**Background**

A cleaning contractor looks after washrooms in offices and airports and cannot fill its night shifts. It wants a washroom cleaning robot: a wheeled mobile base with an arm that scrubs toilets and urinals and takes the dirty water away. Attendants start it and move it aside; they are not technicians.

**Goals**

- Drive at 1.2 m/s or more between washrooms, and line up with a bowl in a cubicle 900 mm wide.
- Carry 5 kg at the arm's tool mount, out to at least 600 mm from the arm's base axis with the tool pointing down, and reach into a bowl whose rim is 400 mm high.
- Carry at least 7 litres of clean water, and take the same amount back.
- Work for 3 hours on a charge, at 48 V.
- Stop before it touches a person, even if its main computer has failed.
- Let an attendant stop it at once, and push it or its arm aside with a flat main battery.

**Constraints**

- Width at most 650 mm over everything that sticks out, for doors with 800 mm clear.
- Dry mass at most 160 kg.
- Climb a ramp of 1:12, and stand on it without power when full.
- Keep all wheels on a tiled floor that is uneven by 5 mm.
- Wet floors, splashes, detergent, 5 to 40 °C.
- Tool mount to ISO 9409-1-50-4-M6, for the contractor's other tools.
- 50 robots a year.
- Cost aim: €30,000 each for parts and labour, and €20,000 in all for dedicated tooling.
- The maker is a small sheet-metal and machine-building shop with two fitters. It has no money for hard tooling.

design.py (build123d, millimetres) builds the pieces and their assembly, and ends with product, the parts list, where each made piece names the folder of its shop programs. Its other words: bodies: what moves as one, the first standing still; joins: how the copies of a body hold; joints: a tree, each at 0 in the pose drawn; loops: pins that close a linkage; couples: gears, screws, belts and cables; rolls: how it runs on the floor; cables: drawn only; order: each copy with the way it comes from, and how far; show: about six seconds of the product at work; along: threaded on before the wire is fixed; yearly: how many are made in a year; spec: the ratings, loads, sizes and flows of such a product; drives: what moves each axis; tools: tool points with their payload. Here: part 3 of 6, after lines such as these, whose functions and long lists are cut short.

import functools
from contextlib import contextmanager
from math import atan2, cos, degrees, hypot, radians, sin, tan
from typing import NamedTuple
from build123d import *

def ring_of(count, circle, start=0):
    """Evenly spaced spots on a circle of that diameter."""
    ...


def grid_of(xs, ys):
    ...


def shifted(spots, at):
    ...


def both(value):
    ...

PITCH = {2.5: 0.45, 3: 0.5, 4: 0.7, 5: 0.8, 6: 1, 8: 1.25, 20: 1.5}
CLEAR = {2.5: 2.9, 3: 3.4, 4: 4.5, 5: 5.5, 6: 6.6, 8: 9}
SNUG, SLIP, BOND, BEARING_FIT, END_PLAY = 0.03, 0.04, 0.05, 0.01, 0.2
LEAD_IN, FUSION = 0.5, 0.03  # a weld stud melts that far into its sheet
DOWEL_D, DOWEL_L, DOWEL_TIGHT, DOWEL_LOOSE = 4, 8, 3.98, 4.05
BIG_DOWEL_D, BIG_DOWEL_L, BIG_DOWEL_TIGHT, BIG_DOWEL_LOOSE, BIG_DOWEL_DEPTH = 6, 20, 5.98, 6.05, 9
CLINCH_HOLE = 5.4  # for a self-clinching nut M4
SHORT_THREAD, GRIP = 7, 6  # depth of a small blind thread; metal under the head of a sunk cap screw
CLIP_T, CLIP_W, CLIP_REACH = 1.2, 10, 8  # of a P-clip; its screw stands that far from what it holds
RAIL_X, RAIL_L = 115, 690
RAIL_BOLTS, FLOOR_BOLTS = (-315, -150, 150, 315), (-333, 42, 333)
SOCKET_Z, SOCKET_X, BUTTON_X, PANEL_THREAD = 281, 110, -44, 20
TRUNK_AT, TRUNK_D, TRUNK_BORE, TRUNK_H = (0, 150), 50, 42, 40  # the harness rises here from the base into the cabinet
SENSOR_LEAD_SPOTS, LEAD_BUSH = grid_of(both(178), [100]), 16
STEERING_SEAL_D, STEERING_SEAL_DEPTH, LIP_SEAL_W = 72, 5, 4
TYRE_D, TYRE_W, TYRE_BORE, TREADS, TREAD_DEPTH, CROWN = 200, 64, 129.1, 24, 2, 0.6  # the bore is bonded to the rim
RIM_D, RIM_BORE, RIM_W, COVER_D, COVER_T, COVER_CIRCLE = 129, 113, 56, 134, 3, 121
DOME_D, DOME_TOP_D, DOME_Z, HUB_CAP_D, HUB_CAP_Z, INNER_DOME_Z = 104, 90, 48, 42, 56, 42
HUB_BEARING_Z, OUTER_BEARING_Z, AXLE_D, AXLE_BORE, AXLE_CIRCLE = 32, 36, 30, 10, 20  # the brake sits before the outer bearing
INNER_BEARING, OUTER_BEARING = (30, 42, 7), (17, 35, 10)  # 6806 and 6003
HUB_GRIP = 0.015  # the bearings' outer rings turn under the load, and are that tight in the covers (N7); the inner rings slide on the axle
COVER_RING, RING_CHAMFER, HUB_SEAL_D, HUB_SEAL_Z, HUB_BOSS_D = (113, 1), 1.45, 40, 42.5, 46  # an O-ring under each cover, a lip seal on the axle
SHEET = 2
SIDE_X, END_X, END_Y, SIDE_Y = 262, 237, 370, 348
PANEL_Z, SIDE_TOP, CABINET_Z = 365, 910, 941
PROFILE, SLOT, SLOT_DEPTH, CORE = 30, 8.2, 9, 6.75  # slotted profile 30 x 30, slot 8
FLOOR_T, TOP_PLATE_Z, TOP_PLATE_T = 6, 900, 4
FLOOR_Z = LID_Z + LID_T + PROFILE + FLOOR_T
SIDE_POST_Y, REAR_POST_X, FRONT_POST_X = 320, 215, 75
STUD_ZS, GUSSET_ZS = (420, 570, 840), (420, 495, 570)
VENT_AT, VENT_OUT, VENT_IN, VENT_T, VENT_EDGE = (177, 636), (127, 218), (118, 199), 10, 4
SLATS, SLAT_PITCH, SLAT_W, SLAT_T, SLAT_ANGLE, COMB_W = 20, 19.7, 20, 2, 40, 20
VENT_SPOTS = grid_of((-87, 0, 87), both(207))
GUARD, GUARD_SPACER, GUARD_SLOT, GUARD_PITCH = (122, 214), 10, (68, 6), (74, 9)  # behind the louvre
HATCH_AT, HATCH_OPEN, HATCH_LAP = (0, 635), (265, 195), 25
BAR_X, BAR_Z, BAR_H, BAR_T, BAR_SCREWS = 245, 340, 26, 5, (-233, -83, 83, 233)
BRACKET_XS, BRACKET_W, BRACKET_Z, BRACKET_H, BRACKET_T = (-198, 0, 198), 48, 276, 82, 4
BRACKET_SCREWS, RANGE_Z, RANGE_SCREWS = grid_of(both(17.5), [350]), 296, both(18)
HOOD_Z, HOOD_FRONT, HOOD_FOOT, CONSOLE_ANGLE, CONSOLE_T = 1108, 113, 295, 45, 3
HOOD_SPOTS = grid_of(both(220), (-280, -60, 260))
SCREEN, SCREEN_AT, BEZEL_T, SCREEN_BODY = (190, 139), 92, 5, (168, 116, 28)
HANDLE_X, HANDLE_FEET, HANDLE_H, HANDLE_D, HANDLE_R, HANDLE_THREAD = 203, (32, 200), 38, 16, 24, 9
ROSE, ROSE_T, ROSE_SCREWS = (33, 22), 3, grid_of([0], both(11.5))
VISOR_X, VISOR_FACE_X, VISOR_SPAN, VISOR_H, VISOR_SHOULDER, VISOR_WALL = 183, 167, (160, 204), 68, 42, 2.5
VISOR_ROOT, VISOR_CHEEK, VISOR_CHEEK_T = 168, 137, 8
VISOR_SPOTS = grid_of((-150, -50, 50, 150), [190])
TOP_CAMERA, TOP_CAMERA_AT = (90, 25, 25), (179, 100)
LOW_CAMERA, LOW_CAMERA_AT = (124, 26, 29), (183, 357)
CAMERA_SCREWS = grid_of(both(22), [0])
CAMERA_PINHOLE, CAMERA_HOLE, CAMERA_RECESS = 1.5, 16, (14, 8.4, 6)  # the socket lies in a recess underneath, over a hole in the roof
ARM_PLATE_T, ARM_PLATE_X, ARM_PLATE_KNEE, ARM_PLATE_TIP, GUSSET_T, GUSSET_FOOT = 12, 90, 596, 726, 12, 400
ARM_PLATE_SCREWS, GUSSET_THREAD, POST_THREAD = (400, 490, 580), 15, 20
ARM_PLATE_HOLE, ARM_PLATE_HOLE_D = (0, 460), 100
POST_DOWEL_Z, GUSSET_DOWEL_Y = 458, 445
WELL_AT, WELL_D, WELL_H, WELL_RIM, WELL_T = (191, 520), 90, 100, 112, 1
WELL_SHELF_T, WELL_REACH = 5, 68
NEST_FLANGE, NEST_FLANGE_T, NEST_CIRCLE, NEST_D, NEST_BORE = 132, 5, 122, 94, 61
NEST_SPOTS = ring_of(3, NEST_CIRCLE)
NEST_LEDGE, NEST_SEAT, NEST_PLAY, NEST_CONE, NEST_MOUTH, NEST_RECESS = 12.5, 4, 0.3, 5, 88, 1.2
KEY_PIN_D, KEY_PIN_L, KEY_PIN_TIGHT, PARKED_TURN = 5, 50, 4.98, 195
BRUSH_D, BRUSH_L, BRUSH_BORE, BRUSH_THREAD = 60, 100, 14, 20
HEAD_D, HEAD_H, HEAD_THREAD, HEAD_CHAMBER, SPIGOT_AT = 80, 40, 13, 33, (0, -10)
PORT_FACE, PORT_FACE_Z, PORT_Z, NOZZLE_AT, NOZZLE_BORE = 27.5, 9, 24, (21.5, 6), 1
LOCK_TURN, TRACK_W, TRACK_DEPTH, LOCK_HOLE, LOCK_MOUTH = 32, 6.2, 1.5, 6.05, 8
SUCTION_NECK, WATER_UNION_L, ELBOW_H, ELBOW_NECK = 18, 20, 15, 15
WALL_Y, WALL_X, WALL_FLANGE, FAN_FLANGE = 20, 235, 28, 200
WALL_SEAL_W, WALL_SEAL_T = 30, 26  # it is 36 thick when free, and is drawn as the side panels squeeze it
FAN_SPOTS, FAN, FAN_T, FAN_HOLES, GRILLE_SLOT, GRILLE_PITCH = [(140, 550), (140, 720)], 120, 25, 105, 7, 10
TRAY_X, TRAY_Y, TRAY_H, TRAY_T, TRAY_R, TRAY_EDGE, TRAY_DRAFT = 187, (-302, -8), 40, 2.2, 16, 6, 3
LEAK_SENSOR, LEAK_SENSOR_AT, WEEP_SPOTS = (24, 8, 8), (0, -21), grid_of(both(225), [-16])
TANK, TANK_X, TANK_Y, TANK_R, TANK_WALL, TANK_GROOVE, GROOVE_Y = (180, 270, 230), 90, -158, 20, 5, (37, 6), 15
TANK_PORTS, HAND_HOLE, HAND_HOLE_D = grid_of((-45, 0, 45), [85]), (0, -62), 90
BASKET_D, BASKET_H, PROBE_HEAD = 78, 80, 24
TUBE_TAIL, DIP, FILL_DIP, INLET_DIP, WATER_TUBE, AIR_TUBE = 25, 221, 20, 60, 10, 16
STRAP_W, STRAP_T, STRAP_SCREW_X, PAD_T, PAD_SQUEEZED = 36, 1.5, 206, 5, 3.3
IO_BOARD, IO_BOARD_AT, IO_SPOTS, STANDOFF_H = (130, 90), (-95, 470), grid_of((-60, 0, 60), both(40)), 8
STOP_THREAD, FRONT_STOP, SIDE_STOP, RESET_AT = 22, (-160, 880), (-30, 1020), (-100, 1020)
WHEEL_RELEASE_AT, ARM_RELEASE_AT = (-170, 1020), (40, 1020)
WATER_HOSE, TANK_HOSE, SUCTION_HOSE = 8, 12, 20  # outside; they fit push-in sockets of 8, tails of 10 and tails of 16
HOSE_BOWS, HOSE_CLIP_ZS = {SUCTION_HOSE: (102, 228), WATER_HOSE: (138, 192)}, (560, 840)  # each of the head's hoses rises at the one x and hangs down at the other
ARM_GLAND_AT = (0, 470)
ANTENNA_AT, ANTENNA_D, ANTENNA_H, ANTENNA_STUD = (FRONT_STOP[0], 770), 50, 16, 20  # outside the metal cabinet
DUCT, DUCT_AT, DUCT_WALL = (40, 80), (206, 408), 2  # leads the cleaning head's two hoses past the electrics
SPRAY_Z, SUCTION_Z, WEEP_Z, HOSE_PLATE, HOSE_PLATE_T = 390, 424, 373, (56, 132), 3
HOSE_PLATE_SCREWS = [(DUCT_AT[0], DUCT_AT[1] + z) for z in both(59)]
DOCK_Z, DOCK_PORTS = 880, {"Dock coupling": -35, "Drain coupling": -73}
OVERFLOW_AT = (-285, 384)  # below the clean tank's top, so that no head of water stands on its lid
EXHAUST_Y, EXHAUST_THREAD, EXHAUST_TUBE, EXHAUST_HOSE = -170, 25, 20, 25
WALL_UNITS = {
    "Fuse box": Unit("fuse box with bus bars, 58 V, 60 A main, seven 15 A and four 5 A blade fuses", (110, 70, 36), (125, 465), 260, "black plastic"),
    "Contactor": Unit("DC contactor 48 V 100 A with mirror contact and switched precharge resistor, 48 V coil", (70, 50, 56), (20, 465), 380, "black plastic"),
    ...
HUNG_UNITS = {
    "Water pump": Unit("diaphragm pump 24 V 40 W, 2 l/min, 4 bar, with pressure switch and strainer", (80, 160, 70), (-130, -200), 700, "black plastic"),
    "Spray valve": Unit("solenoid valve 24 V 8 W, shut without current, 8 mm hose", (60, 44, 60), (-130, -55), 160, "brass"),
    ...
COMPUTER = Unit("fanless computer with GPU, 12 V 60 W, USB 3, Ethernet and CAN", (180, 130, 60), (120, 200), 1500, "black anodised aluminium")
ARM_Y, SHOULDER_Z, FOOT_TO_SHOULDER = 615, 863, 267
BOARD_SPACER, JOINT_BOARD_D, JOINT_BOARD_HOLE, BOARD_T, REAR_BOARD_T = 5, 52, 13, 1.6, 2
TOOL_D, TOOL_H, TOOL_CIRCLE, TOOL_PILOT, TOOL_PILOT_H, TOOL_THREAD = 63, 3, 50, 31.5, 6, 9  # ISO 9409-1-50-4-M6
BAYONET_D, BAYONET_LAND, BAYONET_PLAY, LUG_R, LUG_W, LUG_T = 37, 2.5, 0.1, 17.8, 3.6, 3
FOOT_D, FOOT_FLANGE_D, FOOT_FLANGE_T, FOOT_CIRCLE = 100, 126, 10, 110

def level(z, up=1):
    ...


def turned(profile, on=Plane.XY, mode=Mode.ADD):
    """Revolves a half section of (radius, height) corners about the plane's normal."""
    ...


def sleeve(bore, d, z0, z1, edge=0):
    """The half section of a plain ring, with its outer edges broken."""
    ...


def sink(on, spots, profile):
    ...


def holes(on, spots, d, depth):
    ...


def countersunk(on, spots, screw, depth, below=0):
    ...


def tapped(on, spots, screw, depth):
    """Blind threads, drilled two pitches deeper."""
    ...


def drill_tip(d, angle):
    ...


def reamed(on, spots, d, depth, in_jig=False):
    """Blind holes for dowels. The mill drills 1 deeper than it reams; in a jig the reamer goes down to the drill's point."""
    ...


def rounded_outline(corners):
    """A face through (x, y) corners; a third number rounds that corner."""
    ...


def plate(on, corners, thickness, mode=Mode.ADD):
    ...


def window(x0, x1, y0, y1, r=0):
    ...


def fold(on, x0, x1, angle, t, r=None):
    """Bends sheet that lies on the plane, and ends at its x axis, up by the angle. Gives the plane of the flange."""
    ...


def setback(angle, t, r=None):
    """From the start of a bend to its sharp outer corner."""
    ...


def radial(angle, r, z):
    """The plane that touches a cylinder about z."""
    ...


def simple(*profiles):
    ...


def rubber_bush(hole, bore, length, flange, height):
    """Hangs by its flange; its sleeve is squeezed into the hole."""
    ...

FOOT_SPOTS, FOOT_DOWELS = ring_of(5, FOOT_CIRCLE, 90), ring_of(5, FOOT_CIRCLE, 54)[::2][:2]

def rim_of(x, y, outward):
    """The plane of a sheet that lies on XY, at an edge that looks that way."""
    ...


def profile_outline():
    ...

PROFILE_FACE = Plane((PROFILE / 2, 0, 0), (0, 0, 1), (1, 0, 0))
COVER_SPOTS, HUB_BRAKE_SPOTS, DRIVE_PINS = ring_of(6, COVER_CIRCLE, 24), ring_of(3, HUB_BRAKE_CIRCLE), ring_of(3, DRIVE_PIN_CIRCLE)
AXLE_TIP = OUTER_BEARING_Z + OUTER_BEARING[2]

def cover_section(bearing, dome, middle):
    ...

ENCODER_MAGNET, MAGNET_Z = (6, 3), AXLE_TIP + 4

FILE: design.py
def outer_cover_section():
    seat, back = (OUTER_BEARING[1] - HUB_GRIP) / 2, AXLE_TIP + END_PLAY
    return cover_section(OUTER_BEARING_Z, DOME_Z, [(HUB_CAP_D / 2, DOME_Z), (HUB_CAP_D / 2, HUB_CAP_Z, 1), (0, HUB_CAP_Z), (0, MAGNET_Z), (seat - 2, MAGNET_Z), (seat - 2, back), (seat, back), (seat, OUTER_BEARING_Z, LEAD_IN)])


def inner_cover_section():
    seat, back, top = (INNER_BEARING[1] - HUB_GRIP) / 2, HUB_BEARING_Z + INNER_BEARING[2], HUB_SEAL_Z + LIP_SEAL_W
    boss = [(HUB_BOSS_D / 2, INNER_DOME_Z), (HUB_BOSS_D / 2, top, LEAD_IN), (HUB_SEAL_D / 2, top, LEAD_IN), (HUB_SEAL_D / 2, HUB_SEAL_Z), (AXLE_D / 2 + 1, HUB_SEAL_Z)]
    return cover_section(HUB_BEARING_Z, INNER_DOME_Z, [*boss, (AXLE_D / 2 + 1, back + 1), (seat - 1.5, back + 1), (seat - 1.5, back), (seat, back), (seat, HUB_BEARING_Z, LEAD_IN)])


def make_outer_hub_cover():
    with BuildPart() as cover:
        turned(outer_cover_section())
        holes(level(RIM_W / 2 + COVER_T), COVER_SPOTS, CLEAR[4], COVER_T)
        holes(level(MAGNET_Z, -1), [(0, 0)], ENCODER_MAGNET[0] + 0.1, ENCODER_MAGNET[1])
        reamed(level(OUTER_BEARING_Z, -1), DRIVE_PINS, DOWEL_TIGHT, DOWEL_L / 2)
    return cover.part


def make_inner_hub_cover():
    with BuildPart() as cover:
        turned(inner_cover_section())
        holes(level(RIM_W / 2 + COVER_T), COVER_SPOTS, CLEAR[4], COVER_T)
    return cover.part


def make_hub_encoder():
    return simple([(0, -4), (AXLE_BORE / 2 - BOND / 2, -4), (AXLE_BORE / 2 - BOND / 2, 0), (8, 0), (8, 3), (0, 3)])


def make_tyre():
    r, w, bead = TYRE_D / 2, TYRE_W / 2, COVER_D / 2 + 0.3
    half = [(TYRE_BORE / 2, RIM_W / 2), (bead, RIM_W / 2), (bead + 2, w, 2), (r - 2, w, 9)]
    hook = [(-12, 29), (-12, 20), (-9, 13), (-3, 6.5), (5, 3), (13, 2.5), (13, 3.9), (5.3, 4.4), (-2.2, 7.7), (-7.8, 13.8), (-10.6, 20.3), (-10.6, 29)]
    tee = [(1.5, 29), (1.5, 19.4), (-1.5, 19.4), (-1.5, 18), (7.5, 16), (7.5, 17.4), (2.9, 19.2), (2.9, 29)]
    link = [(9, 6), (10.2, 5.5), (14.5, 13.5), (13.3, 14.2)]
    with BuildPart() as tyre:
        revolve(rounded_outline([*half, (r + CROWN, 0, 240), *((c[0], -c[1], *c[2:]) for c in half[::-1])]).moved(Plane.XZ.location), Axis.Z)
        grooves = []
        for k in range(TREADS):
            for side in both(1):
                on = radial((k + side / 4) * 360 / TREADS, r - TREAD_DEPTH - 1, 0)
                grooves += [rounded_outline([(side * z, side * along) for along, z in groove]).moved(on.location) for groove in (hook, tee, link)]
        add([Solid.extrude(g, Vector(g.center().X, g.center().Y).normalized() * 4) for g in grooves], mode=Mode.SUBTRACT)
    return tyre.part


# ---------------------------------------------------------------- cabinet

FRAME_X = SIDE_X - SHEET
SIDE_POSTS = grid_of(both(FRAME_X - SHEET - PROFILE / 2), both(SIDE_POST_Y))
REAR_POSTS = grid_of(both(REAR_POST_X), [SHEET + PROFILE / 2 - END_Y])
FRONT_POSTS = grid_of(both(FRONT_POST_X), [END_Y - SHEET - PROFILE / 2])
POSTS = SIDE_POSTS + REAR_POSTS + FRONT_POSTS
POST_L = TOP_PLATE_Z - FLOOR_Z
SIDE_STUDS, REAR_STUDS, FRONT_STUDS = grid_of(both(SIDE_POST_Y), STUD_ZS), grid_of(both(REAR_POST_X), STUD_ZS), grid_of(both(FRONT_POST_X), STUD_ZS[-1:])
WALL_SPOTS = grid_of((-170, 60, 170), [WALL_Y - 15])

STRAP_Y = TANK_Y + GROOVE_Y
STRAP_SPOTS = grid_of(both(STRAP_SCREW_X), [STRAP_Y])
BAR_SCREW_Z = FLOOR_Z - FLOOR_T / 2
FLOOR_EDGE = Plane((0, SHEET - END_Y, FLOOR_T / 2), (1, 0, 0), (0, -1, 0))
POST_HOLES, ARM_POST_HOLES, ARM_POST_DOWEL = (grid_of([z - FLOOR_Z for z in zs], [0]) for zs in (STUD_ZS, (*GUSSET_ZS, STUD_ZS[-1]), [POST_DOWEL_Z]))


def make_post():
    with BuildPart() as post:
        plate(Plane.XY, profile_outline(), POST_L)
        Hole(CORE / 2)
        holes(level(0, -1), [(0, 0)], 8, POST_THREAD)
        holes(level(POST_L), [(0, 0)], 8, POST_THREAD)
        holes(PROFILE_FACE, POST_HOLES, CLEAR[6], PROFILE)
    return post.part


def make_arm_post():
    """Solid, so that the bolts of the arm's bracket can be drawn tight."""
    with BuildPart() as post:
        plate(Plane.XY, centred((0, 0), (PROFILE / 2, PROFILE / 2)), POST_L)
        tapped(level(0, -1), [(0, 0)], 8, POST_THREAD)
        tapped(level(POST_L), [(0, 0)], 8, POST_THREAD)
        holes(PROFILE_FACE, ARM_POST_HOLES, CLEAR[6], PROFILE)
        reamed(PROFILE_FACE, ARM_POST_DOWEL, BIG_DOWEL_TIGHT, BIG_DOWEL_DEPTH)
    return post.part


def frame_plate_outline():
    quarter = [(FRAME_X - 8, SIDE_Y - 2), (END_X - 0.5, END_Y - 6), (END_X - 0.5, END_Y - SHEET)]
    return [(sx * x, sy * y) for sx, sy in ((1, 1), (-1, 1), (-1, -1), (1, -1)) for x, y in quarter[::sx * sy]]


def make_floor():
    top = level(FLOOR_T)
    with BuildPart() as floor:
        plate(Plane.XY, frame_plate_outline(), FLOOR_T)
        holes(top, POSTS, CLEAR[8], FLOOR_T)
        holes(top, grid_of(both(RAIL_X), FLOOR_BOLTS), CLEAR[6], FLOOR_T)
        holes(top, WALL_SPOTS + STRAP_SPOTS, 4, FLOOR_T)
        holes(top, [TRUNK_AT], TRUNK_D, FLOOR_T)
        holes(top, SENSOR_LEAD_SPOTS, LEAD_BUSH, FLOOR_T)
        holes(top, WEEP_SPOTS, 12, FLOOR_T)  # what drips in the wet bay leaves before the splash wall
        plate(Plane.XY, window(-150, 150, -250, -60, 20), FLOOR_T, Mode.SUBTRACT)
        tapped(FLOOR_EDGE, grid_of(BAR_SCREWS, [0]), 3, SHORT_THREAD)
    return floor.part


TOP_WINDOW = (-170, 10, 110, 290)


def make_top_plate():
    top = level(TOP_PLATE_T)
    with BuildPart() as lid:
        plate(Plane.XY, frame_plate_outline(), TOP_PLATE_T)
        holes(top, POSTS, CLEAR[8], TOP_PLATE_T)
        holes(top, HOOD_SPOTS + WALL_SPOTS, CLEAR[4], TOP_PLATE_T)
        holes(top, [spot for unit in (*HUNG_UNITS.values(), COMPUTER) for spot in shifted(unit.spots, unit.at)], CLINCH_HOLE, TOP_PLATE_T)
        plate(Plane.XY, window(*TOP_WINDOW, 20), TOP_PLATE_T, Mode.SUBTRACT)
    return lid.part


def make_side_frame():
    """Seen from within. Its four flanges are the cabinet's chamfers; they meet in mitres."""
    inward, run, rise = SIDE_X - END_X, END_Y - SIDE_Y, CABINET_Z - SIDE_TOP
    end_angle, top_angle = degrees(atan2(inward, run)), degrees(atan2(inward, rise))
    end_bend, top_bend = setback(end_angle, SHEET), setback(top_angle, SHEET)
    y, z0, z1 = SIDE_Y + SHEET * run / inward - end_bend, FLOOR_Z - SHEET + top_bend, SIDE_TOP + SHEET * rise / inward - top_bend
    deep = FRAME_X - END_X - 1.8
    with BuildPart() as frame:
        plate(Plane.XY, window(-y, y, z0, z1), SHEET)
        for z, way in (z1, 1), (z0, -1):
            flange = fold(rim_of(0, z, (0, way)), -y, y, top_angle, SHEET)
            length, flare = deep / sin(radians(top_angle)) - top_bend, deep * run / inward
            plate(flange, [(-y, 0), (y, 0), (y + flare, length), (-y - flare, length)], SHEET)
        for way in both(1):
            half = (z1 - z0) / 2
            flange = fold(rim_of(way * y, (z0 + z1) / 2, (way, 0)), -half, half, end_angle, SHEET)
            length, flare = deep / sin(radians(end_angle)) - end_bend, deep * rise / inward - 0.5
            plate(flange, [(-half, 0), (half, 0), (half + flare, length), (-half - flare, length)], SHEET)
        plate(Plane.XY, window(-300, 300, 400, DOCK_Z + 17, 10), SHEET, Mode.SUBTRACT)
        holes(level(SHEET), SIDE_STUDS, 7.5, SHEET)
        holes(level(SHEET), [(-OVERFLOW_AT[0], OVERFLOW_AT[1])], PANEL_THREAD + 0.4, SHEET)
    return frame.part


def slots(spots, length, width):
    with BuildSketch() as grille:
        with Locations(spots):
            SlotOverall(length, width)
    extrude(grille.sketch, SHEET, mode=Mode.SUBTRACT)


def centred(at, half, r=0):
    return window(at[0] - half[0], at[0] + half[0], at[1] - half[1], at[1] + half[1], r)


VENT_ON_PANEL = (-VENT_AT[0], VENT_AT[1])
VENT_CORNER, HATCH_VENTS = 2, grid_of(both(140), [748])
HATCH_SPOTS = shifted(grid_of((-HATCH_OPEN[0], 0, HATCH_OPEN[0]), both(HATCH_OPEN[1] + 14)), HATCH_AT)


def make_left_panel():
    """Seen from outside."""
    with BuildPart() as panel:
        plate(Plane.XY, window(-SIDE_Y, SIDE_Y, PANEL_Z, SIDE_TOP, 1), SHEET)
        plate(Plane.XY, centred(VENT_ON_PANEL, (VENT_IN[0] + 0.5, VENT_IN[1]), 1), SHEET, Mode.SUBTRACT)
        holes(level(SHEET), shifted(VENT_SPOTS, VENT_ON_PANEL), CLEAR[3], SHEET)
    return panel.part


def make_right_panel():
    with BuildPart() as panel:
        plate(Plane.XY, window(-SIDE_Y, SIDE_Y, PANEL_Z, SIDE_TOP, 1), SHEET)
        for y0, y1 in (-HATCH_OPEN[0], WALL_Y - 6), (WALL_Y + WALL_SEAL_W - 2, HATCH_OPEN[0]):  # a window for each bay; the wall's seal lies on the bar between
            plate(Plane.XY, window(y0, y1, HATCH_AT[1] - HATCH_OPEN[1], HATCH_AT[1] + HATCH_OPEN[1], 10), SHEET, Mode.SUBTRACT)
        holes(level(SHEET), HATCH_SPOTS, CLINCH_HOLE, SHEET)
        holes(level(SHEET), SIDE_STUDS, CLEAR[6], SHEET)
        holes(level(SHEET), grid_of(DOCK_PORTS.values(), [DOCK_Z]) + [OVERFLOW_AT], PANEL_THREAD + 0.4, SHEET)
        holes(level(SHEET), [(EXHAUST_Y, DOCK_Z)], EXHAUST_THREAD + 0.4, SHEET)
    return panel.part


def make_hatch():
    with BuildPart() as hatch:
        plate(Plane.XY, centred(HATCH_AT, [half + HATCH_LAP for half in HATCH_OPEN], 10), SHEET)
        holes(level(SHEET), HATCH_SPOTS, CLEAR[4], SHEET)
        slots([(x, z + 16 * k) for x, z in HATCH_VENTS for k in range(-3, 4)], 160, 6)  # for the air that cools the dry bay, and the suction motor's winding
    return hatch.part


def make_filter_mat():
    with BuildPart() as mat:
        plate(Plane.XY, centred((0, 0), (90, 62), 5), 10)
    return mat.part


def make_rear_panel():
    with BuildPart() as panel:
        plate(Plane.XY, window(-END_X, END_X, BAR_Z, CABINET_Z - 0.5, 1), SHEET)
        holes(level(SHEET), grid_of(BAR_SCREWS, [BAR_SCREW_Z]), CLEAR[3], SHEET)
    return panel.part


def from_front(spot):
    return -spot[0], spot[1]


HOSE_CLIPS = [(d, x, z, way) for d, (up, down) in HOSE_BOWS.items() for x, z, way in ((up, HOSE_CLIP_ZS[0], 1), (up, HOSE_CLIP_ZS[1], 1), (down, HOSE_CLIP_ZS[1], -1))]
HOSE_CLIP_SCREWS = [(x + way * (d / 2 + CLIP_REACH), z) for d, x, z, way in HOSE_CLIPS]


def make_front_panel():
    with BuildPart() as panel:
        plate(Plane.XY, window(-END_X, END_X, BAR_Z, CABINET_Z - SHEET - 0.5, 1), SHEET)
        holes(level(SHEET), grid_of(both(FRONT_POST_X), GUSSET_ZS), CLEAR[6], SHEET)
        holes(level(SHEET), [from_front(FRONT_STOP)], STOP_THREAD + 0.3, SHEET)
        holes(level(SHEET), grid_of(both(FRONT_POST_X), [POST_DOWEL_Z]), CLEAR[6], SHEET)
        holes(level(SHEET), [from_front(ARM_GLAND_AT), from_front(ANTENNA_AT)], PANEL_THREAD + 0.4, SHEET)
        holes(level(SHEET), [from_front(spot) for spot in HOSE_PLATE_SCREWS + HOSE_CLIP_SCREWS], CLINCH_HOLE, SHEET)
        plate(Plane.XY, centred(from_front(DUCT_AT), [side / 2 + 0.5 for side in DUCT], 1), SHEET, Mode.SUBTRACT)
    return panel.part


DUCT_L = END_Y - 0.5 - WALL_Y - SHEET


def make_hose_duct():
    """Welded tight to the splash wall. It ends in the front panel's opening, so a leak within it runs outside."""
    with BuildPart() as duct:
        with BuildSketch():
            Rectangle(*DUCT)
            Rectangle(*(side - 2 * DUCT_WALL for side in DUCT), mode=Mode.SUBTRACT)
        extrude(amount=DUCT_L)
    return duct.part


def make_hose_plate():
    x, top = -DUCT_AT[0], level(HOSE_PLATE_T)
    with BuildPart() as cover:
        plate(Plane.XY, centred(from_front(DUCT_AT), [side / 2 for side in HOSE_PLATE], 6), HOSE_PLATE_T)
        holes(top, [from_front(spot) for spot in HOSE_PLATE_SCREWS], CLEAR[4], HOSE_PLATE_T)
        holes(top, [(x, SPRAY_Z), (x, SUCTION_Z)], PANEL_THREAD + 0.4, HOSE_PLATE_T)
        holes(top, [(x + 12, WEEP_Z)], 5, HOSE_PLATE_T)
    return cover.part


def make_vent_frame():
    with BuildPart() as frame:
        plate(Plane.XY, centred((0, 0), VENT_OUT), VENT_T)
        chamfer(frame.edges().group_by(Axis.Z)[-1], VENT_EDGE)
        plate(Plane.XY, centred((0, 0), VENT_IN, VENT_CORNER), VENT_T, Mode.SUBTRACT)
        tapped(level(0, -1), VENT_SPOTS, 3, SHORT_THREAD)
    return frame.part


SLAT_HEIGHTS = [(k - (SLATS - 1) / 2) * SLAT_PITCH for k in range(SLATS)]
SLAT_L = 2 * VENT_IN[0] - 0.6
SLAT_DEPTH = 9.3  # from the vent's face to a slat's middle


def make_vent_comb():
    """Its x runs inward from the vent's face."""
    half = VENT_IN[1] - VENT_CORNER
    with BuildPart() as comb:
        with BuildSketch():
            add(rounded_outline(window(0, COMB_W, -half, half)))
            with Locations(grid_of([SLAT_DEPTH], SLAT_HEIGHTS)):
                Rectangle(SLAT_T + 0.2, SLAT_W + 0.2, rotation=-SLAT_ANGLE, mode=Mode.SUBTRACT)
        extrude(amount=SHEET)
    return comb.part


def make_vent_slat():
    with BuildPart() as slat:
        Box(SLAT_T, SLAT_W, SLAT_L)
    return slat.part


def make_vent_guard():
    """Keeps fingers from the fans."""
    with BuildPart() as guard:
        plate(Plane.XY, centred((0, 0), GUARD, 3), SHEET)
        holes(level(SHEET), VENT_SPOTS, CLEAR[3], SHEET)
        slots(grid_of([k * GUARD_PITCH[0] for k in (-1, 0, 1)], [k * GUARD_PITCH[1] for k in range(-21, 22)]), *GUARD_SLOT)
    return guard.part


def make_crossbar():
    with BuildPart() as bar:
        plate(Plane.XY, window(-BAR_X, BAR_X, BAR_Z, BAR_Z + BAR_H, 1), BAR_T)
        holes(level(BAR_T), grid_of(BAR_SCREWS, [BAR_SCREW_Z]), CLEAR[3], BAR_T)
        holes(level(BAR_T), [spot for x in BRACKET_XS for spot in shifted(BRACKET_SCREWS, (x, 0))], 3, BAR_T)
    return bar.part


def make_sensor_bracket():
    with BuildPart() as bracket:
        plate(Plane.XY, window(-BRACKET_W / 2, BRACKET_W / 2, BRACKET_Z, BRACKET_Z + BRACKET_H, 1), BRACKET_T)
        holes(level(BRACKET_T), BRACKET_SCREWS + grid_of(RANGE_SCREWS, [RANGE_Z]), CLEAR[3], BRACKET_T)
        holes(level(BRACKET_T), [(0, RANGE_Z)], 14, BRACKET_T)
    return bracket.part


def make_range_sensor():
    with BuildPart() as sensor:
        half = [(22, 0), (22, -7, 1), (19.5, -7), (19.5, -11, 1.5), (13.5, -11, 2), (13.5, -23, 2)]
        plate(Plane((0, -15, 0), (1, 0, 0), (0, 1, 0)), [*half, *((-c[0], *c[1:]) for c in half[::-1])], 30)
        holes(level(0, -1), grid_of(RANGE_SCREWS, [0]), 3, 6)
    return sensor.part


def make_stop_button():
    return simple([(0, -45), (10.5, -45), (10.5, -13), (STOP_THREAD / 2, -13), (STOP_THREAD / 2, 0), (15, 0), (15, 6), (12, 6), (12, 22), (20, 22), (20, 30), (13, 37), (0, 39)])


def make_bulkhead(thread, bore, collar):
    """A gland or hose coupling through a panel."""
    return simple([(bore / 2, -20), (thread / 2, -20), (thread / 2, 0), (collar / 2, 0), (collar / 2, 5), (thread / 2, 5), (thread / 2, 22, 2), (bore / 2, 22)])


def hose_tail(z, way, bore=AIR_TUBE):
    """The corners of a barbed tail for a hose of that bore, from its root at z to its tip."""
    r = bore / 2
    return [(r, z), (r, z + way * 14), (r + 0.5, z + way * 14), (r - 0.3, z + way * 20), (r - 1, z + way * 20)]


def make_tailed_bulkhead():
    """Through a panel, with a tail within; outside it has the socket of a quick coupling."""
    r = PANEL_THREAD / 2
    outside = [(r + 2, 5), (r + 2, 22, 2), (AIR_TUBE / 2 - 1, 22)]
    return simple([*hose_tail(-10, -1)[::-1], (r, -10), (r, 0), (14, 0), (14, 5), *outside])


def make_bulkhead_elbow():
    """Through a panel, with a tail within; the tail outside lies along +x."""
    r, bore, side = PANEL_THREAD / 2, AIR_TUBE / 2 - 1, Plane((0, 0, ELBOW_H), (0, 1, 0), (1, 0, 0))
    with BuildPart() as elbow:
        turned([*hose_tail(-10, -1)[::-1], (r, -10), (r, 0), (14, 0), (14, 5), (r, 5), (r, ELBOW_H + r, 2), (0, ELBOW_H + r), (0, ELBOW_H + bore + 1), (bore, ELBOW_H + bore + 1)])
        turned([(0, bore + 1), (AIR_TUBE / 2, bore + 1), *hose_tail(ELBOW_NECK, 1)[1:], (0, ELBOW_NECK + 20)], side)
        turned([(0, bore - 0.5), (AIR_TUBE / 2, bore - 0.5), (AIR_TUBE / 2, bore + 1), (0, bore + 1)], side)
        holes(side.offset(ELBOW_NECK + 20), [(0, 0)], 2 * bore - 0.2, ELBOW_NECK + 20)
    return elbow.part


def make_exhaust_outlet():
    r = EXHAUST_THREAD / 2
    return simple([*hose_tail(-10, -1, EXHAUST_TUBE)[::-1], (r, -10), (r, 0), (17, 0), (17, 5, 2), (EXHAUST_TUBE / 2 - 1, 5)])


# ---------------------------------------------------------------- arm bracket

ARM_Z = SHOULDER_Z - FOOT_TO_SHOULDER
ARM_PLATE_Z = ARM_Z - ARM_PLATE_T
GUSSET_BACK, GUSSET_TOP = Plane((END_Y, 0, 0), (0, 1, 0), (-1, 0, 0)), Plane((0, ARM_PLATE_Z, 0), (1, 0, 0), (0, 1, 0))


def make_arm_plate():
    top = level(ARM_PLATE_T)
    with BuildPart() as shelf:
        plate(Plane.XY, [(-ARM_PLATE_X, END_Y + 0.5), (ARM_PLATE_X, END_Y + 0.5), (ARM_PLATE_X, ARM_PLATE_KNEE, 20), (0, ARM_PLATE_TIP, FOOT_FLANGE_D / 2), (-ARM_PLATE_X, ARM_PLATE_KNEE, 20)], ARM_PLATE_T)
        holes(top, grid_of(both(FRONT_POST_X), ARM_PLATE_SCREWS), CLEAR[6], ARM_PLATE_T)
        holes(top, shifted(FOOT_SPOTS, (0, ARM_Y)), 5, ARM_PLATE_T)
        holes(top, shifted(FOOT_DOWELS, (0, ARM_Y)), BIG_DOWEL_TIGHT, ARM_PLATE_T)
        holes(top, grid_of(both(FRONT_POST_X), [GUSSET_DOWEL_Y]), BIG_DOWEL_LOOSE, ARM_PLATE_T)
        holes(top, [(0, ARM_Y)], PANEL_THREAD + 0.4, ARM_PLATE_T)
        holes(top, [ARM_PLATE_HOLE], ARM_PLATE_HOLE_D, ARM_PLATE_T)
    return shelf.part


WELL_SCREWS = grid_of([FRONT_POST_X], ARM_PLATE_SCREWS[1:])


def make_well_shelf():
    """Holds the brush well and the head's nest beside the arm, where the wrist can stand over them."""
    top, (x, y), reach, root, end = level(WELL_SHELF_T), WELL_AT, WELL_REACH, FRONT_POST_X - 12, ARM_PLATE_SCREWS[2] + 14
    with BuildPart() as shelf:
        plate(Plane.XY, [(root, ARM_PLATE_SCREWS[1] - 12, 8), (x - 30, y - reach, 40), (x + reach, y - reach, 55), (x + reach, end, 45), (root, end, 8)], WELL_SHELF_T)
        holes(top, WELL_SCREWS, CLEAR[6], WELL_SHELF_T)
        holes(top, [WELL_AT], WELL_D + 10, WELL_SHELF_T)
        holes(top, shifted(ring_of(3, NEST_CIRCLE, PARKED_TURN), WELL_AT), 4, WELL_SHELF_T)
    return shelf.part


def make_gusset():
    end = ARM_PLATE_KNEE
    with BuildPart() as gusset:
        plate(level(-GUSSET_T / 2), [(END_Y, GUSSET_FOOT), (END_Y + 35, GUSSET_FOOT, 10), (end, ARM_PLATE_Z - 30, 10), (end, ARM_PLATE_Z), (END_Y, ARM_PLATE_Z)], GUSSET_T)
        plate(level(-GUSSET_T / 2), [(END_Y + 35, GUSSET_FOOT + 35, 12), (end - 45, ARM_PLATE_Z - 32, 12), (END_Y + 35, ARM_PLATE_Z - 32, 12)], GUSSET_T, Mode.SUBTRACT)
        tapped(GUSSET_BACK, grid_of(GUSSET_ZS, [0]), 6, GUSSET_THREAD)
        tapped(GUSSET_TOP, grid_of(ARM_PLATE_SCREWS, [0]), 6, GUSSET_THREAD)
        reamed(GUSSET_BACK, [(POST_DOWEL_Z, 0)], BIG_DOWEL_LOOSE, BIG_DOWEL_DEPTH + 1, in_jig=True)
        reamed(GUSSET_TOP, [(GUSSET_DOWEL_Y, 0)], BIG_DOWEL_TIGHT, BIG_DOWEL_DEPTH, in_jig=True)
    return gusset.part


def well_inside():
    """From the middle of the floor to the rim."""
    r = WELL_D / 2
    return [(0, 0), (r - 3, 0, 8), (r, WELL_H, 5), (WELL_RIM / 2, WELL_H)]


def make_brush_well():
    (_, _), (foot, _, foot_r), (r, top, lip_r), (rim, _) = well_inside()
    outside = [(rim, top - WELL_T), (r + WELL_T, top - WELL_T, lip_r - WELL_T), (foot + WELL_T, -WELL_T, foot_r + WELL_T), (0, -WELL_T)]
    with BuildPart() as well:
        revolve(rounded_outline(well_inside() + outside).moved(Plane.XZ.location), Axis.Z)
    return well.part


# ---------------------------------------------------------------- cleaning head
# The arm takes it out of its nest by the bayonet. Its nozzle wets the brush and the surface round it; the brush's hollow stem sucks the water back.
# The flange's lock pin comes down in a curved track, and J6 turns it to the track's end, over the lock hole. While the head is parked, the nest's key pin
# fills that hole and keeps the head from turning. As the head is lifted off, the lock pin drops into the hole; it can be freed only in the nest.

SPIGOT_TOP = HEAD_H + BAYONET_LAND + BAYONET_PLAY
LOCK_SPOT, LUG_SCREWS, LUG_THREAD = shifted(ring_of(1, TOOL_CIRCLE, 270), SPIGOT_AT), ring_of(3, 20, 30), 6
PORTS = Plane((0, PORT_FACE, PORT_Z), (1, 0, 0), (0, 1, 0))
SUCTION_PORT, WATER_PORT = PORTS, PORTS.shift_origin((NOZZLE_AT[0], PORT_FACE, PORT_Z))
HEAD_PORTS = [  # face, spot, thread, its depth, the drill's depth
    (level(0, -1), (0, 0), BRUSH_THREAD, HEAD_THREAD, HEAD_CHAMBER),
    (SUCTION_PORT, (0, 0), BRUSH_THREAD, HEAD_THREAD, PORT_FACE - 4),
    (level(0, -1), (NOZZLE_AT[0], -NOZZLE_AT[1]), 8, SHORT_THREAD, PORT_Z + 4),
    (WATER_PORT, (0, 0), 8, SHORT_THREAD, PORT_FACE - NOZZLE_AT[1] + 1),
]
SPIGOT_D = TOOL_PILOT - 0.1


def head_blank_section():
    return [(0, 0), (HEAD_D / 2, 0, LEAD_IN), (HEAD_D / 2, SPIGOT_TOP), (0, SPIGOT_TOP)]


def lock_track():
    with BuildSketch() as track:
        SlotArc(CenterArc(SPIGOT_AT, TOOL_CIRCLE / 2, 270, LOCK_TURN, mode=Mode.PRIVATE), TRACK_W)
    return track.sketch


def make_head_body():
    """Its spigot fits the pilot of the tool flange, ISO 9409-1-50-4-M6, and its lock hole the flange's lock pin. Both ports lie in one milled flat."""
    with BuildPart() as body:
        turned(head_blank_section())
        sink(level(HEAD_H), [SPIGOT_AT], [(SPIGOT_D / 2, 0), (HEAD_D, 0), (HEAD_D, 5), (SPIGOT_D / 2 - LEAD_IN, 5), (SPIGOT_D / 2 - LEAD_IN, SPIGOT_TOP - HEAD_H), (SPIGOT_D / 2, SPIGOT_TOP - HEAD_H - LEAD_IN)])
        plate(level(PORT_FACE_Z), window(-HEAD_D / 2, HEAD_D / 2, PORT_FACE, HEAD_D / 2), HEAD_H, Mode.SUBTRACT)
        extrude(lock_track().moved(Pos(Z=HEAD_H)), TRACK_DEPTH, (0, 0, -1), mode=Mode.SUBTRACT)
        sink(Plane.XY, LOCK_SPOT, [(0, 0), (LOCK_MOUTH / 2, 0), (LOCK_HOLE / 2, (LOCK_MOUTH - LOCK_HOLE) / 2), (LOCK_HOLE / 2, HEAD_H), (0, HEAD_H)])
        for face, spot, size, depth, drilled in HEAD_PORTS:
            r, core = size / 2, (size - PITCH[size]) / 2
            sink(face, [spot], [(0, -drilled - drill_tip(2 * core, 118)), (core, -drilled), (core, -depth), (r, -depth), (r, 0.1), (0, 0.1)])
        tapped(level(SPIGOT_TOP), shifted(LUG_SCREWS, SPIGOT_AT), 3, LUG_THREAD)
    return body.part


def head_nest_section():
    """Stands on the shelf, over the well's rim. Its cone leads the head into the seat."""
    bore, seat, rim, top = NEST_BORE / 2, (HEAD_D + NEST_PLAY) / 2, WELL_RIM / 2 + 0.5, NEST_LEDGE + NEST_SEAT + NEST_CONE
    return [(bore, NEST_RECESS, 1), (rim, NEST_RECESS), (rim, 0), (NEST_FLANGE / 2, 0, LEAD_IN), (NEST_FLANGE / 2, NEST_FLANGE_T, LEAD_IN), (NEST_D / 2, NEST_FLANGE_T), (NEST_D / 2, top, LEAD_IN),
            (NEST_MOUTH / 2, top), (seat, NEST_LEDGE + NEST_SEAT), (seat, NEST_LEDGE), (bore, NEST_LEDGE, 1)]


def make_head_nest():
    with BuildPart() as nest:
        turned(head_nest_section())
        holes(level(NEST_FLANGE_T), NEST_SPOTS, CLEAR[4], NEST_FLANGE_T)
        holes(level(NEST_LEDGE), LOCK_SPOT, KEY_PIN_TIGHT, NEST_LEDGE)
    return nest.part


def make_bayonet_plate():
    with BuildPart() as lugs:
        with BuildSketch():
            Circle(TOOL_PILOT / 2 - 0.5)
            with PolarLocations(LUG_R - 3, 3, 60):
                RectangleRounded(6, LUG_W, 0.8)
        extrude(amount=LUG_T)
        countersunk(level(LUG_T), LUG_SCREWS, 3, LUG_T)
    return lugs.part


def make_head_tail():
    """Its tail swivels in its neck."""
    r = BRUSH_THREAD / 2
    return simple([(AIR_TUBE / 2 - 1, 1 - HEAD_THREAD), (r, 1 - HEAD_THREAD, 1), (r, 0), (13, 0), (13, 6), (r, 6), (r, SUCTION_NECK), *hose_tail(SUCTION_NECK, 1)])


def make_water_union():
    return simple([(2, 1 - SHORT_THREAD), (4, 1 - SHORT_THREAD, 0.6), (4, 0), (7, 0), (7, WATER_UNION_L, 1), (WATER_HOSE / 2, WATER_UNION_L), (WATER_HOSE / 2, 4), (2, 4)])


def make_spray_nozzle():
    return simple([(2, 1 - SHORT_THREAD), (4, 1 - SHORT_THREAD, 0.6), (4, 0), (5.5, 0), (5.5, 10, 2), (1.5, 10), (NOZZLE_BORE / 2, 8), (NOZZLE_BORE / 2, 6), (2, 4)])


def make_brush():
    """Its bristles are drawn as one body, simplified. The stem's mouth lies 3 behind their tips."""
    bore, r, stem, top = BRUSH_BORE / 2, BRUSH_D / 2, BRUSH_THREAD / 2, BRUSH_L + HEAD_THREAD - 1
    return simple([(bore, 3), (12, 3), (13, 0), (r - 4, 0), (r, 6), (r, 45), (stem, 52), (stem, BRUSH_L - 4), (13, BRUSH_L - 4), (13, BRUSH_L), (stem, BRUSH_L), (stem, top, 1), (bore, top)])


# ---------------------------------------------------------------- splash wall and wet system

WALL_PORTS = {"spray": (DUCT_AT[0], SPRAY_Z, 16), "suction": (DUCT_AT[0], SUCTION_Z, 30), "leads": (-208, 690, 30)}  # x, z and hole


WALL_ZS = FLOOR_Z + setback(90, SHEET), TOP_PLATE_Z - setback(90, SHEET)


def make_splash_wall():
    """Seen from its wet side: the flanges for floor and top plate fold toward the viewer, those for the side seals away. The left one carries the fans."""
    bend = setback(90, SHEET)
    (z0, z1), x1, lip = WALL_ZS, WALL_X - bend, WALL_SEAL_W - bend
    with BuildPart() as wall:
        plate(Plane.XY, window(-x1, x1, z0, z1), SHEET)
        for z, way in (z0, -1), (z1, 1):
            flange = fold(rim_of(0, z, (0, way)), SHEET - x1, x1 - SHEET, 90, SHEET)
            plate(flange, [(SHEET - x1, 0), (x1 - SHEET, 0), (x1 - SHEET, WALL_FLANGE - bend, 3), (SHEET - x1, WALL_FLANGE - bend, 3)], SHEET)
            holes(flange.offset(SHEET), [(way * x, WALL_Y + SHEET - y - bend) for x, y in WALL_SPOTS], CLINCH_HOLE if way > 0 else CLEAR[4], SHEET)
        low, high = z0 + SHEET, z1 - SHEET
        flange = fold(rim_of(x1, 0, (1, 0)), -high, -low, -90, SHEET)
        plate(flange, [(-high, 0), (-low, 0), (-low, lip, 3), (-high, lip, 3)], SHEET)
        flange = fold(rim_of(-x1, 0, (-1, 0)), low, high, -90, SHEET)
        plate(flange, [(low, 0), (high, 0), (high, lip, 3), (800, lip, 3), (800, FAN_FLANGE, 10), (470, FAN_FLANGE, 10), (470, lip, 3), (low, lip, 3)], SHEET)
        for y, z in FAN_SPOTS:
            at = (z, y - WALL_Y - bend)
            for across in range(-5 * GRILLE_PITCH, 6 * GRILLE_PITCH, GRILLE_PITCH):  # a grille that keeps fingers out
                plate(flange, centred((at[0] + across, at[1]), (GRILLE_SLOT / 2, round(((FAN / 2 - 2) ** 2 - across ** 2) ** 0.5)), 2), SHEET, Mode.SUBTRACT)
            holes(flange.offset(SHEET), shifted(grid_of(both(FAN_HOLES / 2), both(FAN_HOLES / 2)), at), CLINCH_HOLE, SHEET)
        holes(level(SHEET), [spot for unit in WALL_UNITS.values() for spot in shifted(unit.spots, unit.at)], CLINCH_HOLE, SHEET)
        holes(level(SHEET), shifted(IO_SPOTS, IO_BOARD_AT), 4.2, SHEET)
        for x, z, d in WALL_PORTS.values():
            holes(level(SHEET), [(x, z)], d, SHEET)
    return wall.part


def make_wall_seal():
    with BuildPart() as strip:
        plate(Plane.XY, window(0, WALL_SEAL_W, FLOOR_Z, TOP_PLATE_Z), WALL_SEAL_T)
        chamfer(strip.edges().filter_by(Axis.X).group_by(Axis.Y)[0].sort_by(Axis.Z)[-1], PANEL_Z - FLOOR_Z + SHEET)
    return strip.part


def make_fan():
    with BuildPart() as fan:
        plate(Plane.XY, centred((0, 0), (FAN / 2, FAN / 2), 6), FAN_T)
        holes(level(FAN_T), [(0, 0)], FAN - 4, FAN_T)
        holes(level(FAN_T), grid_of(both(FAN_HOLES / 2), both(FAN_HOLES / 2)), CLEAR[4], FAN_T)
        turned(sleeve(0, 42, 0, FAN_T - 2, 2))
        with BuildSketch():
            Rectangle(FAN - 2, 5)
            Rectangle(5, FAN - 2)
        extrude(amount=3)
        with Locations([Rot(Z=k * 360 / 7) * Pos(37, 0, 13) * Rot(X=35) for k in range(7)]):
            Box(36, 24, 1.5)
    return fan.part


def make_io_board():
    with BuildPart() as board:
        with BuildSketch():
            RectangleRounded(*IO_BOARD, 2)
            with Locations(IO_SPOTS):
                Circle(1.6, mode=Mode.SUBTRACT)
        extrude(amount=BOARD_T)
    return board.part

def tray_body(wall, height):
    """The tray's outside, or with a wall the room within it."""
    sections = []
    for z in wall, height:
        inset = wall + (TRAY_H - z) * tan(radians(TRAY_DRAFT))
        sections.append(rounded_outline(window(inset - TRAY_X, TRAY_X - inset, TRAY_Y[0] + inset, TRAY_Y[1] - inset, TRAY_R - inset)).moved(Pos(Z=z)))
    with BuildPart() as body:
        loft(sections, ruled=True)
        fillet(body.edges().group_by(Axis.Z)[0], TRAY_EDGE - wall)
    return body.part


def make_drip_tray():
    """Formed from one sheet, without a seam."""
    with BuildPart() as tray:
        add(tray_body(0, TRAY_H))
        add(tray_body(TRAY_T, TRAY_H + 1), mode=Mode.SUBTRACT)
    return tray.part


def make_leak_sensor():
    with BuildPart() as sensor:
        plate(Plane.XY, centred((0, 0), [side / 2 for side in LEAK_SENSOR[:2]], 2), LEAK_SENSOR[2])
    return sensor.part


def tank_body(wall=0):
    """Parted across its length; the groove takes the strap and stiffens the top."""
    (x, y, z), (groove, deep) = [size / 2 - wall for size in TANK], TANK_GROOVE
    with BuildPart() as body:
        with Locations((0, 0, TANK[2] / 2)):
            Box(2 * x, 2 * y, 2 * z)
        fillet(body.edges(), TANK_R - wall)
        top, half = TANK[2] - wall, groove / 2 + wall * tan(radians(22.5))
        section = [(-half, top - deep), (half, top - deep), (half + 2 * deep, top + deep), (-half - 2 * deep, top + deep)]
        plate(Plane.YZ.offset(-x), shifted(section, (GROOVE_Y, 0)), 2 * x, Mode.SUBTRACT)
    return body.part


TANK_PORT_D, STRAP_H = 25, TRAY_T + TANK[2] - TANK_GROOVE[1] + PAD_SQUEEZED + STRAP_T


def make_tank():
    with BuildPart() as tank:
        add(tank_body())
        add(tank_body(TANK_WALL), mode=Mode.SUBTRACT)
        holes(level(TANK[2]), TANK_PORTS, TANK_PORT_D, 2 * TANK_WALL)
        holes(level(TANK[2]), [HAND_HOLE], HAND_HOLE_D, 2 * TANK_WALL)
    return tank.part


def make_tank_lid():
    """Pulls out by its rim, with its tube and the basket."""
    bore, grip, skirt, low = AIR_TUBE / 2 - 0.2, HAND_HOLE_D / 2 + 0.7, BASKET_D / 2 - 1, -TANK_WALL - 7
    return simple([(bore, -6), (skirt, -6), (skirt, low), (grip, low, 1.5), (grip, 0), (grip + 6, 0), (grip + 6, 10, 1), (grip, 10), (grip, 4), (bore, 4)])


def make_debris_basket():
    """Hangs in the waste tank's lid, round the inlet. Its mesh is drawn as slots."""
    r = BASKET_D / 2
    with BuildPart() as basket:
        turned([(0, -BASKET_H), (r, -BASKET_H, 3), (r, 0), (r - 1.5, 0), (r - 1.5, 1.5 - BASKET_H, 2), (0, 1.5 - BASKET_H)])
        with BuildSketch(level(-BASKET_H)):
            with PolarLocations(r, 24):
                Rectangle(20, 2)
        extrude(amount=BASKET_H - 15, mode=Mode.SUBTRACT)
    return basket.part


def make_level_probe():
    return simple([(0, -DIP), (WATER_TUBE / 2, -DIP, 1), (WATER_TUBE / 2, 4), (10, 4), (10, PROBE_HEAD, 2), (0, PROBE_HEAD)])


def make_tank_grommet(bore):
    return simple(rubber_bush(TANK_PORT_D, bore - 0.4, TANK_WALL + 4, 34, 4))


def tank_tube_section(d, dip):
    """From the tank's top: a barbed tail for the hose above, the tube below."""
    return [(d / 2 - 1, -dip), (d / 2, -dip, 0.5), (d / 2, TUBE_TAIL - 6), (d / 2 + 0.5, TUBE_TAIL - 6), (d / 2 - 0.3, TUBE_TAIL), (d / 2 - 1, TUBE_TAIL)]


def make_tank_tube(d, dip):
    return simple(tank_tube_section(d, dip))


def make_float_valve():
    """A ball in this cage shuts the suction motor off from a full tank."""
    with BuildPart() as valve:
        turned(tank_tube_section(AIR_TUBE, 15))
        turned([(0, -65), (11.5, -65), (11.5, -14), (AIR_TUBE / 2 - 1, -14), (AIR_TUBE / 2 - 1, -17), (10, -20), (10, -63), (0, -63)])
        with Locations((0, 0, -41)):
            Box(30, 8, 36, mode=Mode.SUBTRACT)
            Box(8, 30, 36, mode=Mode.SUBTRACT)
    return valve.part


def make_strap_pad():
    with BuildPart() as pad:
        plate(level(-PAD_T), centred((0, 0), (TANK_X + TANK[0] / 2 - TANK_R, STRAP_W / 2 - 3)), PAD_T)
    return pad.part


def make_tank_strap():
    t, bend, half = STRAP_T, setback(90, STRAP_T), STRAP_W / 2
    x, height = TRAY_X + 0.5 + t, STRAP_H
    with BuildPart() as strap:
        plate(level(height - t), window(0, x - bend, -half, half), t)
        leg = fold(Plane((x - bend, 0, height), (0, 1, 0), (0, 0, -1)), -half, half, 90, t)
        plate(leg, window(-half, half, 0, height - 2 * bend), t)
        foot = fold(leg.shift_origin(leg.from_local_coords((0, height - 2 * bend))), -half, half, -90, t)
        plate(foot, [(-half, 0), (half, 0), (half, 28, 3), (-half, 28, 3)], t)
        holes(level(t), [(STRAP_SCREW_X, 0)], CLEAR[4], t)
        mirror(about=Plane.YZ)
    return strap.part


# ---------------------------------------------------------------- hood

HOOD_REAR = (HOOD_Z - CABINET_Z) / tan(radians(CONSOLE_ANGLE)) - END_Y
CONSOLE = Plane((0, -END_Y, CABINET_Z), (1, 0, 0), (0, -sin(radians(CONSOLE_ANGLE)), cos(radians(CONSOLE_ANGLE))))
CONSOLE_L = (HOOD_Z - CABINET_Z) / sin(radians(CONSOLE_ANGLE))
HOOD_X = END_X - SHEET
HANDLE_SPOTS = grid_of(both(HANDLE_X), HANDLE_FEET)
SCREEN_SPOTS = shifted(grid_of(both(SCREEN[0] / 2 - 5), both(SCREEN[1] / 2 - 20)), (0, SCREEN_AT))


def camera_places(at):
    return grid_of(both(at[0]), [at[1]])


def make_hood_roof():
    """The flat top, the front slope and the deck before it."""
    x, angle = HOOD_X, degrees(atan2(HOOD_Z - CABINET_Z, HOOD_FOOT - HOOD_FRONT))
    outer = setback(angle, SHEET)
    inner, slope = outer / 2, hypot(HOOD_Z - CABINET_Z, HOOD_FOOT - HOOD_FRONT)
    with BuildPart() as roof:
        plate(level(HOOD_Z - SHEET), window(-x, x, HOOD_REAR + 2.2, HOOD_FRONT - outer), SHEET)
        front = fold(Plane((0, HOOD_FRONT - outer, HOOD_Z - SHEET)), -x, x, -angle, SHEET)
        plate(front, window(-x, x, 0, slope - outer - inner), SHEET)
        deck = fold(front.shift_origin(front.from_local_coords((0, slope - outer - inner))), -x, x, angle, SHEET)
        plate(deck, window(-x, x, 0, END_Y - HOOD_FOOT - inner), SHEET)
        for z, at in (HOOD_Z, TOP_CAMERA_AT), (CABINET_Z, LOW_CAMERA_AT):
            holes(level(z), [spot for place in camera_places(at) for spot in shifted(CAMERA_SCREWS, place)], CLEAR[3], SHEET)
            holes(level(z), camera_places(at), CAMERA_HOLE, SHEET)
    return roof.part


def hood_cheek():
    """The left cheek, seen from within; its foot folds inward onto the top plate."""
    bend, end, skirt = setback(90, SHEET), END_Y - SHEET - 0.3, 290
    foot, low = TOP_PLATE_Z + TOP_PLATE_T + bend, CABINET_Z - 12
    outline = [(-skirt, foot), (skirt, foot), (skirt, low), (end, low), (end, CABINET_Z), (HOOD_FOOT, CABINET_Z), (HOOD_FRONT, HOOD_Z), (HOOD_REAR, HOOD_Z),
               (-end, CABINET_Z + END_Y - end), (-end, low), (-skirt, low)]
    with BuildPart() as cheek:
        plate(Plane.XY, outline, SHEET)
        flange = fold(rim_of(0, foot, (0, -1)), -skirt, skirt, 90, SHEET)
        plate(flange, [(-skirt, 0), (skirt, 0), (skirt, 24, 3), (-skirt, 24, 3)], SHEET)
        holes(flange.offset(SHEET), [(-y, END_X - x - bend) for x, y in HOOD_SPOTS if x > 0], CLINCH_HOLE, SHEET)
    return cheek.part


def make_left_cheek():
    return hood_cheek()


def make_right_cheek():
    with BuildPart() as cheek:
        add(hood_cheek())
        holes(level(SHEET), [SIDE_STOP], STOP_THREAD + 0.3, SHEET)
        holes(level(SHEET), [RESET_AT, WHEEL_RELEASE_AT, ARM_RELEASE_AT], PANEL_THREAD + 0.4, SHEET)
        mirror(about=Plane.YZ, mode=Mode.REPLACE)
    return cheek.part


def make_console():
    with BuildPart() as console:
        plate(level(-CONSOLE_T), window(-HOOD_X, HOOD_X, CONSOLE_T, CONSOLE_L), CONSOLE_T)
        plate(level(-CONSOLE_T), centred((0, SCREEN_AT), [size / 2 + 0.5 for size in SCREEN_BODY[:2]], 2), CONSOLE_T, Mode.SUBTRACT)
        holes(Plane.XY, SCREEN_SPOTS, CLEAR[3], CONSOLE_T)
        holes(Plane.XY, HANDLE_SPOTS, CLEAR[6], CONSOLE_T)
        holes(Plane.XY, [spot for foot in HANDLE_SPOTS for spot in shifted(ROSE_SCREWS, foot)], 3, CONSOLE_T)
        holes(Plane.XY, VISOR_SPOTS, CLEAR[4], CONSOLE_T)
    return console.part


def make_screen():
    half = [size / 2 for size in SCREEN]
    with BuildPart() as screen:
        plate(Plane.XY, centred((0, SCREEN_AT), half, 2), BEZEL_T)
        chamfer(screen.edges().group_by(Axis.Z)[-1], 1)
        plate(level(-SCREEN_BODY[2]), centred((0, SCREEN_AT), [size / 2 for size in SCREEN_BODY[:2]], 2), SCREEN_BODY[2])
        plate(level(BEZEL_T - 0.8), window(7 - half[0], half[0] - 7, SCREEN_AT - half[1] + 6, SCREEN_AT + half[1] - 23), 1, Mode.SUBTRACT)
        holes(level(0, -1), [(x, -y) for x, y in SCREEN_SPOTS], 3, 4)
    return screen.part


HANDLE_L = HANDLE_FEET[1] - HANDLE_FEET[0]
HANDLE_ENDS = [(0, 0), (0, -HANDLE_L)]


def make_handle():
    """Stands on its feet, along y."""
    span, high = HANDLE_L, HANDLE_H - ROSE_T
    with BuildPart() as handle:
        with BuildLine(Plane.YZ) as path:
            FilletPolyline((0, 0), (0, high), (span, high), (span, 0), radius=HANDLE_R)
        with BuildSketch():
            Circle(HANDLE_D / 2)
        sweep(path=path.line)
        tapped(level(0, -1), HANDLE_ENDS, 6, HANDLE_THREAD)
    return handle.part


def make_handle_rose():
    with BuildPart() as rose:
        with BuildSketch():
            SlotOverall(*ROSE, rotation=90)
        extrude(amount=ROSE_T)
        holes(level(ROSE_T), [(0, 0)], CLEAR[6], ROSE_T)
        countersunk(level(ROSE_T), ROSE_SCREWS, 3, ROSE_T)
    return rose.part


def visor_body(wall):
    """In the console's plane: y up the slope, z away from it."""
    low, high, top, x = VISOR_SPAN[0] + wall, VISOR_SPAN[1] - wall, VISOR_H - wall, VISOR_X - wall
    root = CONSOLE_L - 1.4 * wall
    side = [(VISOR_ROOT + wall, 0), (root, 0), (high, root - high), (high, top), (low, top)]
    front = [(-x, 0), (x, 0), (x, VISOR_SHOULDER), (VISOR_FACE_X - wall, top), (wall - VISOR_FACE_X, top), (-x, VISOR_SHOULDER)]
    with BuildPart() as body:
        plate(Plane.YZ.offset(-x), side, 2 * x)
        plate(Plane.XZ.offset(-CONSOLE_L), front, CONSOLE_L, Mode.INTERSECT)
    return body.part
